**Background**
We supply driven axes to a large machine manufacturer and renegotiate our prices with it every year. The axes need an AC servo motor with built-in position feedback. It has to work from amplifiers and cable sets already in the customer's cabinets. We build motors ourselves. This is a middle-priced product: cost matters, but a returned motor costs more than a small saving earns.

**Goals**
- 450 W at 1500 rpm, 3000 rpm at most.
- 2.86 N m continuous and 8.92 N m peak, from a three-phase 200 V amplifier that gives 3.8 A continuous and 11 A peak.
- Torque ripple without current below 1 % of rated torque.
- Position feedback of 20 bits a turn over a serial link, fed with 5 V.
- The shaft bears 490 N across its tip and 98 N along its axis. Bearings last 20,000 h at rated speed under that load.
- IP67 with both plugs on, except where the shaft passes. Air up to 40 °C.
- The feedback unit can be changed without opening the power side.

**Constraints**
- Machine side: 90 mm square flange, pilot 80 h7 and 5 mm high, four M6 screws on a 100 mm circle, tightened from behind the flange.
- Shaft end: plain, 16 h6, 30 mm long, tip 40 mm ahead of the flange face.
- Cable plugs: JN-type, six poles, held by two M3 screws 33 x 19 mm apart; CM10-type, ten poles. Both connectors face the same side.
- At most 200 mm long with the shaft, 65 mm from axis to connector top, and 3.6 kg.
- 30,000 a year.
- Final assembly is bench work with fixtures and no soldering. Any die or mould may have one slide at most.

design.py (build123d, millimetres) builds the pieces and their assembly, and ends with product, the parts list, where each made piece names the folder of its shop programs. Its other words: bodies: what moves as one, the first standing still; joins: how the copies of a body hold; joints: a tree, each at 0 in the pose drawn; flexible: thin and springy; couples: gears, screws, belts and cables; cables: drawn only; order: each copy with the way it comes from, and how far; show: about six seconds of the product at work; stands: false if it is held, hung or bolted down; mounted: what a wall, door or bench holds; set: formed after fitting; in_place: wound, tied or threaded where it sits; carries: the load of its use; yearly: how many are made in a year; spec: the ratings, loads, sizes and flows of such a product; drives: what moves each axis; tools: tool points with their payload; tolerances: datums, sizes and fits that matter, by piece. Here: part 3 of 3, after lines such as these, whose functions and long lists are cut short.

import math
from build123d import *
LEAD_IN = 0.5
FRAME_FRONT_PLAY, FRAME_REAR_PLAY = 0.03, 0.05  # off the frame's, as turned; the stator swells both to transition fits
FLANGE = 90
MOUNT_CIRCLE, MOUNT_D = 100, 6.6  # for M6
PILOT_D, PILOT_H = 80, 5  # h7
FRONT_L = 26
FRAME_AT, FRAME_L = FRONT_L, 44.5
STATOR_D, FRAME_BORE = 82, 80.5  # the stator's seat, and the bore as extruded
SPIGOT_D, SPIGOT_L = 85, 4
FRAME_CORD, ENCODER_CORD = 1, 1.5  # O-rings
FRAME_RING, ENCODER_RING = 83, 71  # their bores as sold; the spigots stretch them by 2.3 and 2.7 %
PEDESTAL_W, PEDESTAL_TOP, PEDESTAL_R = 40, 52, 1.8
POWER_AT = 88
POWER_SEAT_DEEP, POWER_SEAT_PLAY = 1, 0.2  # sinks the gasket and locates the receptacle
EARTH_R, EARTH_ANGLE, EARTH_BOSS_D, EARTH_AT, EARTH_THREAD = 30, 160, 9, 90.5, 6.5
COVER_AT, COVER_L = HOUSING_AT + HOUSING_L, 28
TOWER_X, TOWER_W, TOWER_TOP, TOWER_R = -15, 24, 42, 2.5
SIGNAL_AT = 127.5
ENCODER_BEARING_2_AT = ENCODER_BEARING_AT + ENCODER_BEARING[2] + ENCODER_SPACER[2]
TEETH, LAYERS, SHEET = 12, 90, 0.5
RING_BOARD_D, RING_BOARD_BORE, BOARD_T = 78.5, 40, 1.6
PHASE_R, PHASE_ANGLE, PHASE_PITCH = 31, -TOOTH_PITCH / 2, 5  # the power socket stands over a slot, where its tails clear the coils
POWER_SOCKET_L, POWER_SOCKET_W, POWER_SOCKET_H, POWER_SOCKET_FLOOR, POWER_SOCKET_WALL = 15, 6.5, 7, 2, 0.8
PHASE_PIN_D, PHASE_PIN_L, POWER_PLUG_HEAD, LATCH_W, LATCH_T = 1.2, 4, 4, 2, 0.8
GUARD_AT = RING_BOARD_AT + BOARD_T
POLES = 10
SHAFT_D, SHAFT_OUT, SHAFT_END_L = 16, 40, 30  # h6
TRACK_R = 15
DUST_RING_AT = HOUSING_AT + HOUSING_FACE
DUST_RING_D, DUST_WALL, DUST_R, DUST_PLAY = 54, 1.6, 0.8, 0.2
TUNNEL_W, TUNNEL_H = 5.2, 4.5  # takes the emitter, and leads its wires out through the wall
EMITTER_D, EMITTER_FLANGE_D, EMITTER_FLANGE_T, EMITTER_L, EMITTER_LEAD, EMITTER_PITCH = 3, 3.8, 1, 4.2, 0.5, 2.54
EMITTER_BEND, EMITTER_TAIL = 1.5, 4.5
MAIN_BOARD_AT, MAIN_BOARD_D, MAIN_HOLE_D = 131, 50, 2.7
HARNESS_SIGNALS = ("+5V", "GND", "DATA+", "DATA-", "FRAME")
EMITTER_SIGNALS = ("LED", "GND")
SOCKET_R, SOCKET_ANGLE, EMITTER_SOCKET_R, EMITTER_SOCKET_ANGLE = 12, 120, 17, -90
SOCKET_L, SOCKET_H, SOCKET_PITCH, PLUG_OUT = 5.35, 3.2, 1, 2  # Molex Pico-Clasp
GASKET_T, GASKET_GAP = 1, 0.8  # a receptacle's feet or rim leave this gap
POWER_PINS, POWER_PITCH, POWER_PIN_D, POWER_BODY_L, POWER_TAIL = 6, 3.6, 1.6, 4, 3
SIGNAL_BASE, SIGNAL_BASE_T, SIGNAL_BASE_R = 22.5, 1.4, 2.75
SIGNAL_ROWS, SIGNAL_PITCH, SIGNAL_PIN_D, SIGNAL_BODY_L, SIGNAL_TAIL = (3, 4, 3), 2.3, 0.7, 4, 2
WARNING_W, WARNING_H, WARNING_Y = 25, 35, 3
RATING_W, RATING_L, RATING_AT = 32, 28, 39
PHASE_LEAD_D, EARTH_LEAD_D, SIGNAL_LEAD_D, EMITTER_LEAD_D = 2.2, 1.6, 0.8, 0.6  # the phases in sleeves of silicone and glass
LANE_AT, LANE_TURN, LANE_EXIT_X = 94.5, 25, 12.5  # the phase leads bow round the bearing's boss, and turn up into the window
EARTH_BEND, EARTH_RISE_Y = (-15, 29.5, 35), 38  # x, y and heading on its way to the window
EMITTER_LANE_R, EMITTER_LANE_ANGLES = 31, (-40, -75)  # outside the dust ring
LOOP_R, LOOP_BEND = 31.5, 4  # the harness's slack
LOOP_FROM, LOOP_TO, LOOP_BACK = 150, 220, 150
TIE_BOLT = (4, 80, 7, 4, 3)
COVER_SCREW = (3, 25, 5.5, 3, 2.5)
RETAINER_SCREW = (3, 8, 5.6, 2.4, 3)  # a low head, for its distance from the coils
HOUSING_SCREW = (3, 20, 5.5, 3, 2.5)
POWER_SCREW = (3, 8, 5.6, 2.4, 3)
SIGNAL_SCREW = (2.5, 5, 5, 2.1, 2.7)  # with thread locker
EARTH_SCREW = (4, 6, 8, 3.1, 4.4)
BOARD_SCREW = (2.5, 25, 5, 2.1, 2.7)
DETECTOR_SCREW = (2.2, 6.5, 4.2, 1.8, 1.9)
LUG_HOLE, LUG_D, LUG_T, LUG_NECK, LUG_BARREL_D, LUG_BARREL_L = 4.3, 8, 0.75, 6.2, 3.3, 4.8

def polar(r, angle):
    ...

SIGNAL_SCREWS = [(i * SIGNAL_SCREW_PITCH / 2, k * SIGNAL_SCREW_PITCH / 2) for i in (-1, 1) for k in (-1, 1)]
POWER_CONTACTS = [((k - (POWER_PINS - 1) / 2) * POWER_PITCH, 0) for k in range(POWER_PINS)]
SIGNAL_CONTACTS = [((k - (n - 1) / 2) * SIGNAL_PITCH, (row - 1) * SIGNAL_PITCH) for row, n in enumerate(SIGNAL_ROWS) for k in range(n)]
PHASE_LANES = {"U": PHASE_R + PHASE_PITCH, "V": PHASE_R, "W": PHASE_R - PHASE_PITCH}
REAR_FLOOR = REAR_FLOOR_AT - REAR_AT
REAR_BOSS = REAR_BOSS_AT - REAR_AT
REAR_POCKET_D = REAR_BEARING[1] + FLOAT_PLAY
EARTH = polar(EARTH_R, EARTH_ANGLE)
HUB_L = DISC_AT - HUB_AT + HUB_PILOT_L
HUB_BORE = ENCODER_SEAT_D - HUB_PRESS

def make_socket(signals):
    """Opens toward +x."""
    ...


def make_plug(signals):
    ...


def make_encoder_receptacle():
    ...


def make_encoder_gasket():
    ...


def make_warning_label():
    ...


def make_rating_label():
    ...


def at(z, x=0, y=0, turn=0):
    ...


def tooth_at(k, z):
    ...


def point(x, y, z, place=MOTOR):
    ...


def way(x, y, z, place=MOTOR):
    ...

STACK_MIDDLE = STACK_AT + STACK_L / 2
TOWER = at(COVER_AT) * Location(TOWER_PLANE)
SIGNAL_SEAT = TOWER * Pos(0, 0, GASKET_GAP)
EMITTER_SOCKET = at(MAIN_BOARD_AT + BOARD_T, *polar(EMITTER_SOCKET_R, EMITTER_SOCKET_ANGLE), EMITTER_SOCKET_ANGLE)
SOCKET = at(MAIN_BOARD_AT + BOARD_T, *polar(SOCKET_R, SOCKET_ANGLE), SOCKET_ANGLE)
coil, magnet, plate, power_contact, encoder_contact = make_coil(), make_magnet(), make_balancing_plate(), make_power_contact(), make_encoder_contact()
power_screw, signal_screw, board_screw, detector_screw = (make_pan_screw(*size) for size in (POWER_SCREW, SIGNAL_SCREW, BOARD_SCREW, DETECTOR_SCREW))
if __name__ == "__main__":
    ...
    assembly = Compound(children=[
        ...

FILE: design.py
        SOCKET * make_socket(HARNESS_SIGNALS),  # Harness socket-1
        SOCKET * make_plug(HARNESS_SIGNALS),  # Harness plug-1
        EMITTER_SOCKET * make_socket(EMITTER_SIGNALS),  # Emitter socket-1
        EMITTER_SOCKET * make_plug(EMITTER_SIGNALS),  # Emitter plug-1
        TOWER * make_encoder_gasket(),  # Encoder gasket-1
        SIGNAL_SEAT * make_encoder_receptacle(),  # Encoder receptacle-1
        *[SIGNAL_SEAT * Pos(x, y) * encoder_contact for x, y in SIGNAL_CONTACTS],  # Encoder contact
        *[SIGNAL_SEAT * Pos(x, y, SIGNAL_BASE_T) * signal_screw for x, y in SIGNAL_SCREWS],  # Encoder receptacle screw
        at(RATING_AT) * make_rating_label(),  # Rating label-1
        at(COVER_AT + COVER_L, 0, WARNING_Y) * make_warning_label(),  # Warning label-1
    ])


# ---- The product
def copies(piece, last, first=1):
    return [f"{piece}-{k}" for k in range(first, last + 1)]


def put(names, side, travel):
    return {"put": [names] if isinstance(names, str) else names, "from": side, "travel": travel}


def made(folder, material, finish):
    return {"folder": folder, "material": material, "finish": finish}


def bought(name, material, finish, grams, **more):
    return {"bought": name, "material": material, "finish": finish, "grams": grams, **more}


def band(d, z, size):
    return {"at": [0, 0, z], "d": d, "size": size}


def screw_name(standard, size):
    return f"{standard} M{size[0]}x{size[1]}"


def tooth_stack(k):
    return [*copies("Stator lamination", (k + 1) * (LAYERS - 1), k * (LAYERS - 1) + 1), f"Stator end lamination-{k + 1}"]


def pair(piece, k):
    return copies(piece, 2 * k + 2, 2 * k + 1)


FRONT, REAR, UP = [0, 1, 0], [0, -1, 0], [0, 0, 1]
BLACK = "#141416 paint"
POWER_NAME = "motor power receptacle, JN type, 6 poles, 250 V 13 A, IP67"
SIGNAL_NAME = "encoder receptacle, CM10 type, 10 poles, 30 V 3 A, IP67"
LOCK_WASHER_NAME = "spring lock washer M3, DIN 7980, square section, 3.1 x 5.6 x 1"
PHASE_NAME = "board connector, keyed and latching, 3 poles at 5 mm, 300 V 13 A, 150 C"
LINK_NAME = "board-to-board pin strip and bottom-entry socket, 9 poles at 2 mm, 2 A, 125 C"
HARNESS_NAME, EMITTER_NAME = (f"Molex Pico-Clasp connector, {len(signals)} poles, 50 V 1 A, 105 C" for signals in (HARNESS_SIGNALS, EMITTER_SIGNALS))
ROTOR_STACK = [*copies("Rotor lamination", LAYERS - 1), "Rotor end lamination-1"]


def pack_steps(stack):
    """The die does this: it presses each blank onto the one before, and the pack leaves it as one."""
    return [put(name, REAR, 1) for name in stack]


def tooth_steps(k):
    """The liners' flaps stand open while the tooth is wound, and are then folded over the coil."""
    return [
        {"put": [f"@pack {k + 1}"]},
        *[put(name, way(0, side, 0, tooth_at(k, 0)), 10) for name, side in zip(pair("Slot liner", k), (1, -1))],
        *[put(name, side, 6) for name, side in zip(pair("Tooth insulator", k), (REAR, FRONT))],
        put(pair("Terminal pin", k), REAR, 8),
        {"put": [f"Coil-{k + 1}"], "in_place": "wound"}]


def lead(d, colour, *stations):
    """A wire from (place, heading) pairs in the motor's own axes."""
    return {"d": d, "finish": f"{colour} plastic", "through": [["stator", point(*place), way(*Vector(heading).normalized())] for place, heading in stations]}


def circling(r, angle, z, sense):
    return (*polar(r, angle), z), polar(1, angle + 90 * sense)


def power_tail(contact):
    return (POWER_CONTACTS[contact][0], PEDESTAL_TOP - POWER_SEAT_DEEP + GASKET_GAP - POWER_BODY_L - POWER_TAIL, POWER_AT), (0, 1, 0)


def phase_lead(lane, contact, colour):
    """From the plug round the bearing's boss to a contact: just long enough to plug it in with the rear bracket held 25 mm off."""
    along = Vector(*polar(1, PHASE_ANGLE + 90))
    start = Vector(*polar(lane, PHASE_ANGLE), GUARD_AT + POWER_SOCKET_H + POWER_PLUG_HEAD / 2) + along * POWER_SOCKET_W / 2
    leave = math.degrees(math.acos(LANE_EXIT_X / (lane + LANE_EXIT_X - POWER_CONTACTS[contact][0])))
    return lead(PHASE_LEAD_D, colour, (tuple(start), tuple(along)), circling(lane, LANE_TURN, LANE_AT, 1), circling(lane, leave, POWER_AT + 1, 1), power_tail(contact))


def earth_lead(contact):
    heading, z, (x, y, angle) = Vector(*polar(1, EARTH_ANGLE - 90)), EARTH_AT - LUG_BARREL_D / 2, EARTH_BEND
    barrel = [(tuple(Vector(*EARTH, z) + heading * reach), tuple(heading)) for reach in (LUG_NECK + LEAD_IN, LUG_NECK + LUG_BARREL_L)]
    return lead(EARTH_LEAD_D, "green", *barrel, ((x, y, z), polar(1, angle)), ((POWER_CONTACTS[contact][0], EARTH_RISE_Y, POWER_AT), (0, 1, 0)), power_tail(contact))


def harness_lead(pole, contact, colour):
    """From the plug, out to a slack loop in the gap round the dust ring, and back up the tower."""
    side, top = (pole - (len(HARNESS_SIGNALS) - 1) / 2) * SOCKET_PITCH, MAIN_BOARD_AT + BOARD_T + SOCKET_H / 2
    lane, out, reach = LOOP_R - side, Vector(*polar(1, SOCKET_ANGLE)), SOCKET_R + SOCKET_L / 2 + PLUG_OUT
    start, (x, along) = out * reach + out.rotate(Axis.Z, 90) * side, SIGNAL_CONTACTS[contact]
    return lead(SIGNAL_LEAD_D, colour, ((start.X, start.Y, top), tuple(out)), circling(lane, LOOP_FROM, top, 1), circling(lane, LOOP_TO, top, 1),
                ((*polar(lane, LOOP_TO + math.degrees(LOOP_BEND / LOOP_R)), top - LOOP_BEND), (0, 0, -1)),
                circling(lane, LOOP_TO, top - 2 * LOOP_BEND, -1), circling(lane, LOOP_BACK, top - 2 * LOOP_BEND, -1),
                ((TOWER_X + x, TOWER_TOP + GASKET_GAP - SIGNAL_BODY_L - SIGNAL_TAIL, SIGNAL_AT - along), (0, 1, 0)))


def emitter_lead(side, colour):
    """Out through the tunnel, up round the outside of the dust ring, and into its plug."""
    low, top = DUST_RING_AT + TUNNEL_H - EMITTER_FLANGE_T - EMITTER_BEND + EMITTER_LEAD / 2, MAIN_BOARD_AT + BOARD_T + SOCKET_H / 2
    y, lane, out = side * EMITTER_PITCH / 2, EMITTER_LANE_R + side * SOCKET_PITCH / 2, Vector(*polar(1, EMITTER_SOCKET_ANGLE))
    end = out * (EMITTER_SOCKET_R + SOCKET_L / 2 + PLUG_OUT) + out.rotate(Axis.Z, -90) * side * SOCKET_PITCH / 2
    return lead(EMITTER_LEAD_D, colour, ((TRACK_R + EMITTER_TAIL, y, low), (1, 0, 0)), ((DUST_RING_D / 2, y, low), (1, 0, 0)), ((lane, y, low + LOOP_BEND), (0, 0, 1)),
                *[circling(lane, angle, z, -1) for angle, z in zip(EMITTER_LANE_ANGLES, (top - LOOP_BEND, top))], ((end.X, end.Y, top), tuple(-out)))


product = {
    "name": "AC servo motor, 450 W, 90 mm flange",
    "yearly": 30000,
    "pieces": {
        "Front bracket": made("front_bracket", "aluminium A380", BLACK),
        "Frame": made("frame", "aluminium 6063-T6", BLACK),
        "Rear bracket": made("rear_bracket", "aluminium A380", BLACK),
        "Encoder housing": made("encoder_housing", "aluminium A380", BLACK),
        "Encoder cover": made("encoder_cover", "aluminium A380", BLACK),
        "Stator lamination": made("stator_lamination", "electrical steel M400-50A", "grey steel"),
        "Stator end lamination": made("stator_end_lamination", "electrical steel M400-50A", "grey steel"),
        "Slot liner": {**made("slot_liner", "PET", "white plastic"), "set": True},
        "Tooth insulator": made("tooth_insulator", "PPS-GF40", "#c9b88f plastic"),
        "Phase separator": made("phase_separator", "PET", "white plastic"),
        "Connection board": made("connection_board", "FR4", "green plastic"),
        "Lead guard": made("lead_guard", "PBT-GF30 V0", "black plastic"),
        "Shaft": made("shaft", "steel C45", "bright steel"),
        "Balancing plate": made("balancing_plate", "brass C360", "brass"),
        "Rotor lamination": made("rotor_lamination", "electrical steel M400-50A", "grey steel"),
        "Rotor end lamination": made("rotor_end_lamination", "electrical steel M400-50A", "grey steel"),
        "Bearing retainer": made("bearing_retainer", "structural steel S355", "zinc steel"),
        "Coupling cross": made("coupling_cross", "PPS-GF40", "#3a2f26 plastic"),  # a bearing grade with PTFE, greased
        "Coupling spring": {**made("coupling_spring", "stainless spring steel 301", "stainless steel"), "flexible": True},
        "Encoder shaft": made("encoder_shaft", "stainless steel 303", "stainless steel"),
        "Disc hub": made("disc_hub", "stainless steel 430", "stainless steel"),
        "Dust ring": made("dust_ring", "PBT-GF30 V0", "black plastic"),
        "Detector board": made("detector_board", "FR4", "green plastic"),
        "Encoder board": made("encoder_board", "FR4", "green plastic"),
        "Power gasket": made("power_gasket", "rubber NBR", "black rubber"),
        "Encoder gasket": made("encoder_gasket", "rubber NBR", "black rubber"),
        "Rating label": made("rating_label", "PET", "white plastic"),
        "Warning label": made("warning_label", "PET", "white plastic"),
        "Coil": bought("enamelled copper winding wire 0.75 mm, grade 2, class H, 44 turns", "copper", "copper", 23),
        "Terminal pin": bought("bobbin terminal pin 1 x 8.8 with a knurled foot, tinned, 13 A", "brass", "tin", 0.06),
        "Magnet": bought("arc magnet NdFeB N42SH, 32 degrees x 3 x 44.4, chamfers 0.3, nickel plated", "neodymium iron boron", "nickel", 14),
        "Magnet band": bought("glass banding tape in epoxy, 0.3 mm", "glass fibre", "#d8cf9c plastic", 4),
        "Code disc": bought("glass code disc 36 x 12 x 1, 512 lines, index and three pole tracks", "glass", "clear", 2.3),
        "Emitter": bought("collimated infrared LED 3 mm for encoders, 850 nm, 1.5 V 20 mA, 105 C", "epoxy", "clear", 0.15),
        "Link header": bought(LINK_NAME, "brass", "black plastic", 0.25),
        "Link socket": bought(LINK_NAME, "PPS-GF40", "black plastic", 0.2),
        "Harness socket": bought(HARNESS_NAME, "PA6-GF30", "white plastic", 0.1),

        "Harness plug": bought(HARNESS_NAME, "PBT-GF30", "white plastic", 0.1),
        "Emitter socket": bought(EMITTER_NAME, "PA6-GF30", "white plastic", 0.06),
        "Emitter plug": bought(EMITTER_NAME, "PBT-GF30", "white plastic", 0.06),
        "Power socket": bought(PHASE_NAME, "PPS-GF40", "#c9b88f plastic", 0.9),
        "Power plug": bought(PHASE_NAME, "PPS-GF40", "#c9b88f plastic", 1.2),
        "Power receptacle": bought(POWER_NAME, "PBT-GF30 V0", "#1b1b1f plastic", 3),
        "Power contact": bought(POWER_NAME, "brass", "gold", 0.2),
        "Encoder receptacle": bought(SIGNAL_NAME, "zinc", "#1b1b1f paint", 7),
        "Encoder contact": bought(SIGNAL_NAME, "brass", "gold", 0.05),
        "Earth lug": bought("crimp ring terminal M4, bare, 0.5-1.5 mm2", "copper, tinned", "tin", 0.56),
        "Front bearing inner ring": {"bought": "BEARING 6204"},
        "Front bearing outer ring": {"bought": "BEARING 6204"},
        "Rear bearing inner ring": {"bought": "BEARING 6202"},
        "Rear bearing outer ring": {"bought": "BEARING 6202"},
        "Encoder bearing inner ring": {"bought": "BEARING 688"},
        "Encoder bearing outer ring": {"bought": "BEARING 688"},
        "Rear wave washer": bought("wave spring washer for bearing 6202, 34.6 x 29 x 0.4, free height 3, 60 N at 1.7", "spring steel", "bright steel", 0.9, flexible=True),
        "Encoder wave washer": bought("wave spring washer for a 16 mm bearing pocket, 15.6 x 12.8 x 0.2, free height 1.6, 17 N at 1", "spring steel", "bright steel", 0.1, flexible=True),
        "Bearing spacer": bought("ground spacer ring for bearing 688, 8 x 10 x 1", "stainless steel", "stainless steel", 0.2),
        "Circlip": bought("shaft circlip DIN 471 20 x 1.2, groove 19 x 1.3", "spring steel", "blackened spring steel", 1.3),
        "Frame O-ring": {"bought": f"ORING {FRAME_RING}x{FRAME_CORD}", "material": "rubber NBR"},
        "Encoder O-ring": {"bought": f"ORING {ENCODER_RING}x{ENCODER_CORD}", "material": "rubber NBR"},
        "Tie bolt": {"bought": screw_name("ISO4762", TIE_BOLT), "finish": "blackened steel"},
        "Cover screw": {"bought": screw_name("ISO4762", COVER_SCREW), "finish": "blackened steel"},
        "Retainer screw": {"bought": screw_name("ISO7045", RETAINER_SCREW)},
        "Housing screw": {"bought": screw_name("ISO4762", HOUSING_SCREW)},
        "Power receptacle screw": {"bought": screw_name("ISO7045", POWER_SCREW), "finish": "nickel"},
        "Encoder receptacle screw": {"bought": screw_name("ISO7045", SIGNAL_SCREW), "finish": "zinc steel"},
        "Earth screw": {"bought": screw_name("ISO7045", EARTH_SCREW)},
        "Board screw": {"bought": screw_name("ISO7045", BOARD_SCREW)},
        "Detector screw": {"bought": f"TAPPING {DETECTOR_SCREW[0]}x{DETECTOR_SCREW[1]}"},
        "Tie washer": bought("spring lock washer M4, DIN 7980, square section, 4.1 x 7 x 1.2", "spring steel", "blackened steel", 0.19),
        "Cover washer": bought(LOCK_WASHER_NAME, "spring steel", "blackened steel", 0.1),
        "Receptacle lock washer": bought(LOCK_WASHER_NAME, "spring steel", "nickel", 0.1),
        "Retainer washer": bought(LOCK_WASHER_NAME, "spring steel", "blackened steel", 0.1),
        "Housing washer": bought(LOCK_WASHER_NAME, "spring steel", "blackened steel", 0.1),
        "Board washer": bought("spring lock washer M2.5, DIN 127 B, 2.6 x 5.1 x 0.6", "spring steel", "zinc steel", 0.07),
        "Earth washer": bought("serrated lock washer M4, DIN 6798 A, 4.3 x 8 x 0.5", "spring steel", "zinc steel", 0.13),
        "Plain washer": bought("plain washer M3, ISO 7092, 3.2 x 6 x 0.5", "steel", "nickel", 0.08),
    },
    "bodies": {
        "stator": ["Front bracket-1"],
        "rotor": ["Shaft-1", *copies("Balancing plate", 2), *ROTOR_STACK, *copies("Magnet", POLES), "Magnet band-1", "Front bearing inner ring-1", "Circlip-1",
                  "Rear bearing inner ring-1", "Coupling cross-1", *copies("Coupling spring", 2)],  # the cross turns with the rotor, but slides on both dogs
        "encoder rotor": ["Encoder shaft-1", *copies("Encoder bearing inner ring", 2), "Bearing spacer-1", "Disc hub-1", "Code disc-1"]},
    "joins": [
        # The die clinches the sheets of each tooth, and those of the rotor's core, together by their dimples.
        *[[a, b, "crimp"] for stack in (*map(tooth_stack, range(TEETH)), ROTOR_STACK) for a, b in zip(stack, stack[1:])],
        *[[tooth_stack(k)[n], tooth_stack((k + 1) % TEETH)[n], "weld"] for k in range(TEETH) for n in (LAYERS // 4, 3 * LAYERS // 4)],
        *[[tooth_stack(k)[LAYERS // 2], "Frame-1", "glue"] for k in range(TEETH)],
        # The impregnating varnish bonds the winding.
        *[[name, f"Coil-{k + 1}", "glue"] for k in range(TEETH) for name in (*pair("Slot liner", k), *pair("Tooth insulator", k))],
        *[[f"Phase separator-{k + 1}", pair("Slot liner", k)[0], "glue"] for k in range(TEETH)],
        *[[name, tooth_stack(k)[end], "glue"] for k in range(TEETH) for name, end in zip(pair("Tooth insulator", k), (-1, 0))],
        *[[name, pair("Tooth insulator", k)[0], "press"] for k in range(TEETH) for name in pair("Terminal pin", k)],
        *[[name, other, "solder"] for k in range(TEETH) for name in pair("Terminal pin", k) for other in (f"Coil-{k + 1}", "Connection board-1")],
        ["Power socket-1", "Connection board-1", "solder"],
        ["Lead guard-1", "Connection board-1", "glue"],
        *[[name, "Coupling cross-1", "press"] for name in copies("Coupling spring", 2)],
        *[[name, "Shaft-1", "press"] for name in (*copies("Balancing plate", 2), *ROTOR_STACK, "Front bearing inner ring-1", "Rear bearing inner ring-1")],
        *[[name, other, "glue"] for name in copies("Magnet", POLES) for other in (ROTOR_STACK[LAYERS // 2], "Magnet band-1")],
        *[[name, "Encoder shaft-1", "press"] for name in (*copies("Encoder bearing inner ring", 2), "Disc hub-1")],
        ["Encoder bearing outer ring-1", "Encoder housing-1", "glue"],  # retaining compound, dosed into the foot of the bore so that the sliding seat stays clean
        ["Circlip-1", "Shaft-1", "snap"],
        ["Code disc-1", "Disc hub-1", "glue"],  # cured by light once the track runs true
        ["Emitter-1", "Dust ring-1", "glue"],
        ["Link header-1", "Detector board-1", "solder"],
        *[[name, "Encoder board-1", "solder"] for name in ("Link socket-1", "Harness socket-1", "Emitter socket-1")],
        ["Rating label-1", "Frame-1", "glue"],
        ["Warning label-1", "Encoder cover-1", "glue"]],
    "joints": [{"name": "shaft", "type": "hinge", "on": "stator", "moves": "rotor", "at": point(0, 0, STACK_MIDDLE), "axis": FRONT},
               {"name": "encoder", "type": "hinge", "on": "stator", "moves": "encoder rotor", "at": point(0, 0, ENCODER_BEARING_2_AT), "axis": FRONT}],
    "couples": [{"follows": "encoder", "drive": "shaft", "ratio": 1, "between": ["Encoder shaft-1", "Coupling cross-1"]}],
    "drives": [{"joint": "shaft", "by": ["Coil-1", "Magnet-1"], "rated": 2.86, "peak": 8.92, "speed": 18000, "brake": False}],
    "tools": [{"on": "Shaft-1", "at": point(0, 0, -SHAFT_OUT), "payload_kg": 50}],
    # Power: three phases of 200 V, 3.8 A rated and 11 A at the peak, from the amplifier's bridge, by the power receptacle
    #   three leads of 0.75 mm2 and a plug to the connection board and the coils; the earth lead ends under a screw of its own.
    # Signal: 5 V, 0.15 A, from the amplifier, by the encoder receptacle and the harness, with one RS-485 pair and frame earth,
    #   which one of the board's screws takes to the housing.
    #   The encoder board makes 3.3 V for itself and, by the link header, for the detector; it feeds the emitter 13 mA by a plug and two wires.
    #   It reaches about 95 C at rated load in air of 40 C, so its parts are rated for 105 C or more.
    # There is no brake, fan or stop button: the amplifier's own input removes the torque, and two power contacts stay free.
    # The breaker and the overload protection are the amplifier's too.
    "cables": [
        *[phase_lead(*wire) for wire in zip(PHASE_LANES.values(), (4, 3, 2), ("red", "white", "blue"))], earth_lead(0),
        *[harness_lead(pole, *wire) for pole, wire in enumerate(zip((3, 7, 4, 8, 5), ("red", "black", "blue", "white", "green")))],
        *[emitter_lead(*wire) for wire in zip((1, -1), ("red", "black"))]],
    "order": [
        *[{"group": f"pack {k + 1}", "steps": pack_steps(tooth_stack(k))} for k in range(TEETH)],
        {"group": "rotor core", "steps": pack_steps(ROTOR_STACK)},
        *[{"group": f"tooth {k + 1}", "steps": tooth_steps(k)} for k in range(TEETH)],
        {"group": "ring board", "steps": [{"put": ["Connection board-1"]}, put("Power socket-1", REAR, 6)]},
        # The shrinking fixture holds the ring by its slots and the frame by its ribs, which clocks them; the board fits any tooth, and its socket goes to the right.
        {"group": "wound stator", "steps": [
            *[put(f"@tooth {k + 1}", REAR, 70) for k in range(TEETH)],
            put(copies("Phase separator", TEETH), REAR, 70),
            put("Frame-1", FRONT, 70),
            put("@ring board", REAR, 8), put("Lead guard-1", REAR, 10)]},
        {"group": "rotor", "steps": [
            {"put": ["Shaft-1"]},
            put("Balancing plate-1", REAR, 85), put("@rotor core", REAR, 85),
            *[put(f"Magnet-{k + 1}", way(*polar(1, k * 360 / POLES), 0), 6) for k in range(POLES)],
            put("Balancing plate-2", REAR, 35),
            {"put": ["Magnet band-1"], "in_place": "wound"},
            put(["Rear bearing inner ring-1", "Rear bearing outer ring-1"], REAR, 20)]},
        # The receptacle comes with its four leads crimped on; plug and lug pass through the window while the bracket is open.
        {"group": "rear end", "steps": [
            {"put": ["Rear bracket-1"]},
            put("Power gasket-1", UP, 5), put(["Power receptacle-1", *copies("Power contact", POWER_PINS)], UP, 12),
            put(copies("Plain washer", 2), UP, 8), put(copies("Receptacle lock washer", 2), UP, 8), put(copies("Power receptacle screw", 2), UP, 15),
            put("Earth lug-1", FRONT, 25), put("Earth washer-1", FRONT, 25), put("Earth screw-1", FRONT, 30), put("Rear wave washer-1", FRONT, 30)]},
        {"group": "coupling", "steps": [{"put": ["Coupling cross-1"]}, put("Coupling spring-1", FRONT, 6), put("Coupling spring-2", REAR, 6)]},
        {"group": "optics", "steps": [{"put": ["Dust ring-1"]}, put("Emitter-1", FRONT, 10)]},
        {"group": "detector", "steps": [{"put": ["Detector board-1"]}, put("Link header-1", REAR, 5)]},
        {"group": "main board", "steps": [{"put": ["Encoder board-1"]}, put(["Link socket-1", "Harness socket-1", "Emitter socket-1"], REAR, 5)]},
        {"group": "spindle", "steps": [{"put": ["Encoder shaft-1"]}, put(["Encoder bearing inner ring-1", "Encoder bearing outer ring-1"], REAR, 20)]},
        # The second bearing and the hub are pressed home with the shaft's head on the anvil, so no force passes through the balls.
        # The disc is then turned under a camera and nudged until its track runs true within 0.002, or half a minute of arc.
        # The finished encoder is run against a master, and stores what error is left.
        {"group": "encoder", "steps": [
            {"put": ["Encoder housing-1"]},
            put("@spindle", REAR, 22), put("Bearing spacer-1", REAR, 12), put("Encoder wave washer-1", REAR, 12),
            put(["Encoder bearing inner ring-2", "Encoder bearing outer ring-2"], REAR, 12),
            put("@optics", REAR, 10), put("Disc hub-1", REAR, 15), put("Code disc-1", REAR, 12),
            put("@detector", REAR, 12), put(copies("Detector screw", 2), REAR, 15),
            put("@main board", REAR, 6), put(copies("Board washer", 3), REAR, 5), put(copies("Board screw", 3), REAR, 30),
            put("Emitter plug-1", way(1, 0, 0, EMITTER_SOCKET), 12)]},
        {"group": "cover", "steps": [
            {"put": ["Encoder cover-1"]},
            put("Encoder gasket-1", UP, 5), put(["Encoder receptacle-1", *copies("Encoder contact", len(SIGNAL_CONTACTS))], UP, 10),
            put(copies("Encoder receptacle screw", 4), UP, 15)]},
        {"put": ["Front bracket-1"]},
        put(["Front bearing inner ring-1", "Front bearing outer ring-1"], REAR, 30),
        put("Bearing retainer-1", REAR, 20), put(copies("Retainer washer", 4), REAR, 15), put(copies("Retainer screw", 4), REAR, 25),
        put("@rotor", REAR, 70), put("Circlip-1", FRONT, 40),
        put("Frame O-ring-1", REAR, 80), put("@wound stator", REAR, 85), put("Frame O-ring-2", REAR, 35), put("Power plug-1", REAR, 8), put("@rear end", REAR, 35),
        put(copies("Tie washer", 4), REAR, 15), put(copies("Tie bolt", 4), REAR, 90),
        # The encoder's dog is turned to face its pocket; the lead-ins catch 1 mm aside or 10 degrees off.
        put("@coupling", REAR, 10), put("Encoder O-ring-1", REAR, 8), put("@encoder", REAR, 10),
        put(copies("Housing washer", 2), REAR, 22), put(copies("Housing screw", 2), REAR, 42),
        put("Harness plug-1", way(1, 0, 0, SOCKET), 15), put("Encoder O-ring-2", REAR, 30), put("@cover", REAR, 30),
        put(copies("Cover washer", 4), REAR, 28), put(copies("Cover screw", 4), REAR, 50),
        put("Rating label-1", UP, 15), put("Warning label-1", REAR, 5)],
    "show": [{"move": {"shaft": 180}, "seconds": 1}, {"move": {"shaft": -180}, "seconds": 1.5}, {"move": {"shaft": 1440}, "seconds": 3.5, "steady": True}],
    "carries": [{"on": ["Shaft-1"], "newtons": 490}],
    "stands": False,
    "mounted": ["Front bracket-1"],
    "tolerances": {
        "Front bracket": {"features": [band(PILOT_D, -PILOT_H / 2, "h7"), band(SPIGOT_D, FRONT_L - SPIGOT_L / 2, "H7")]},
        "Frame": {"features": [band(SPIGOT_D - FRAME_FRONT_PLAY, -SPIGOT_L / 2, "js7"), band(SPIGOT_D - FRAME_REAR_PLAY, FRAME_L + SPIGOT_L / 2, "js7"),
                               band(STATOR_D, FRAME_L / 2, "JS7")]},
        "Rear bracket": {"features": [band(SPIGOT_D, SPIGOT_L / 2, "H7"), band(REAR_POCKET_D, (REAR_BOSS + REAR_FLOOR) / 2, "JS7")]},
        "Shaft": {"features": [band(SHAFT_D, SHAFT_END_L / 2 - SHAFT_OUT, "h6")]},
        "Disc hub": {"features": [band(HUB_BORE, HUB_L / 2, "H7")]}},
    "spec": {
        "size": [FLANGE, SHAFT_OUT + COVER_AT + COVER_L, None], "grams": 3200, "volts": 200, "watts": 450,
        "ip": 67,  # with both plugs on, and except where the shaft passes
        "mates": [["Front bracket-1", f"PCD {MOUNT_CIRCLE}"]],
        "loads": [{"on": "Shaft-1", "newtons": 490, "way": [0, 0, -1], "at": point(0, 0, -SHAFT_OUT)}, {"on": "Shaft-1", "newtons": 98, "way": REAR, "at": point(0, 0, -SHAFT_OUT)},
                  {"joint": "shaft", "newton_metres": 8.92}]},
}
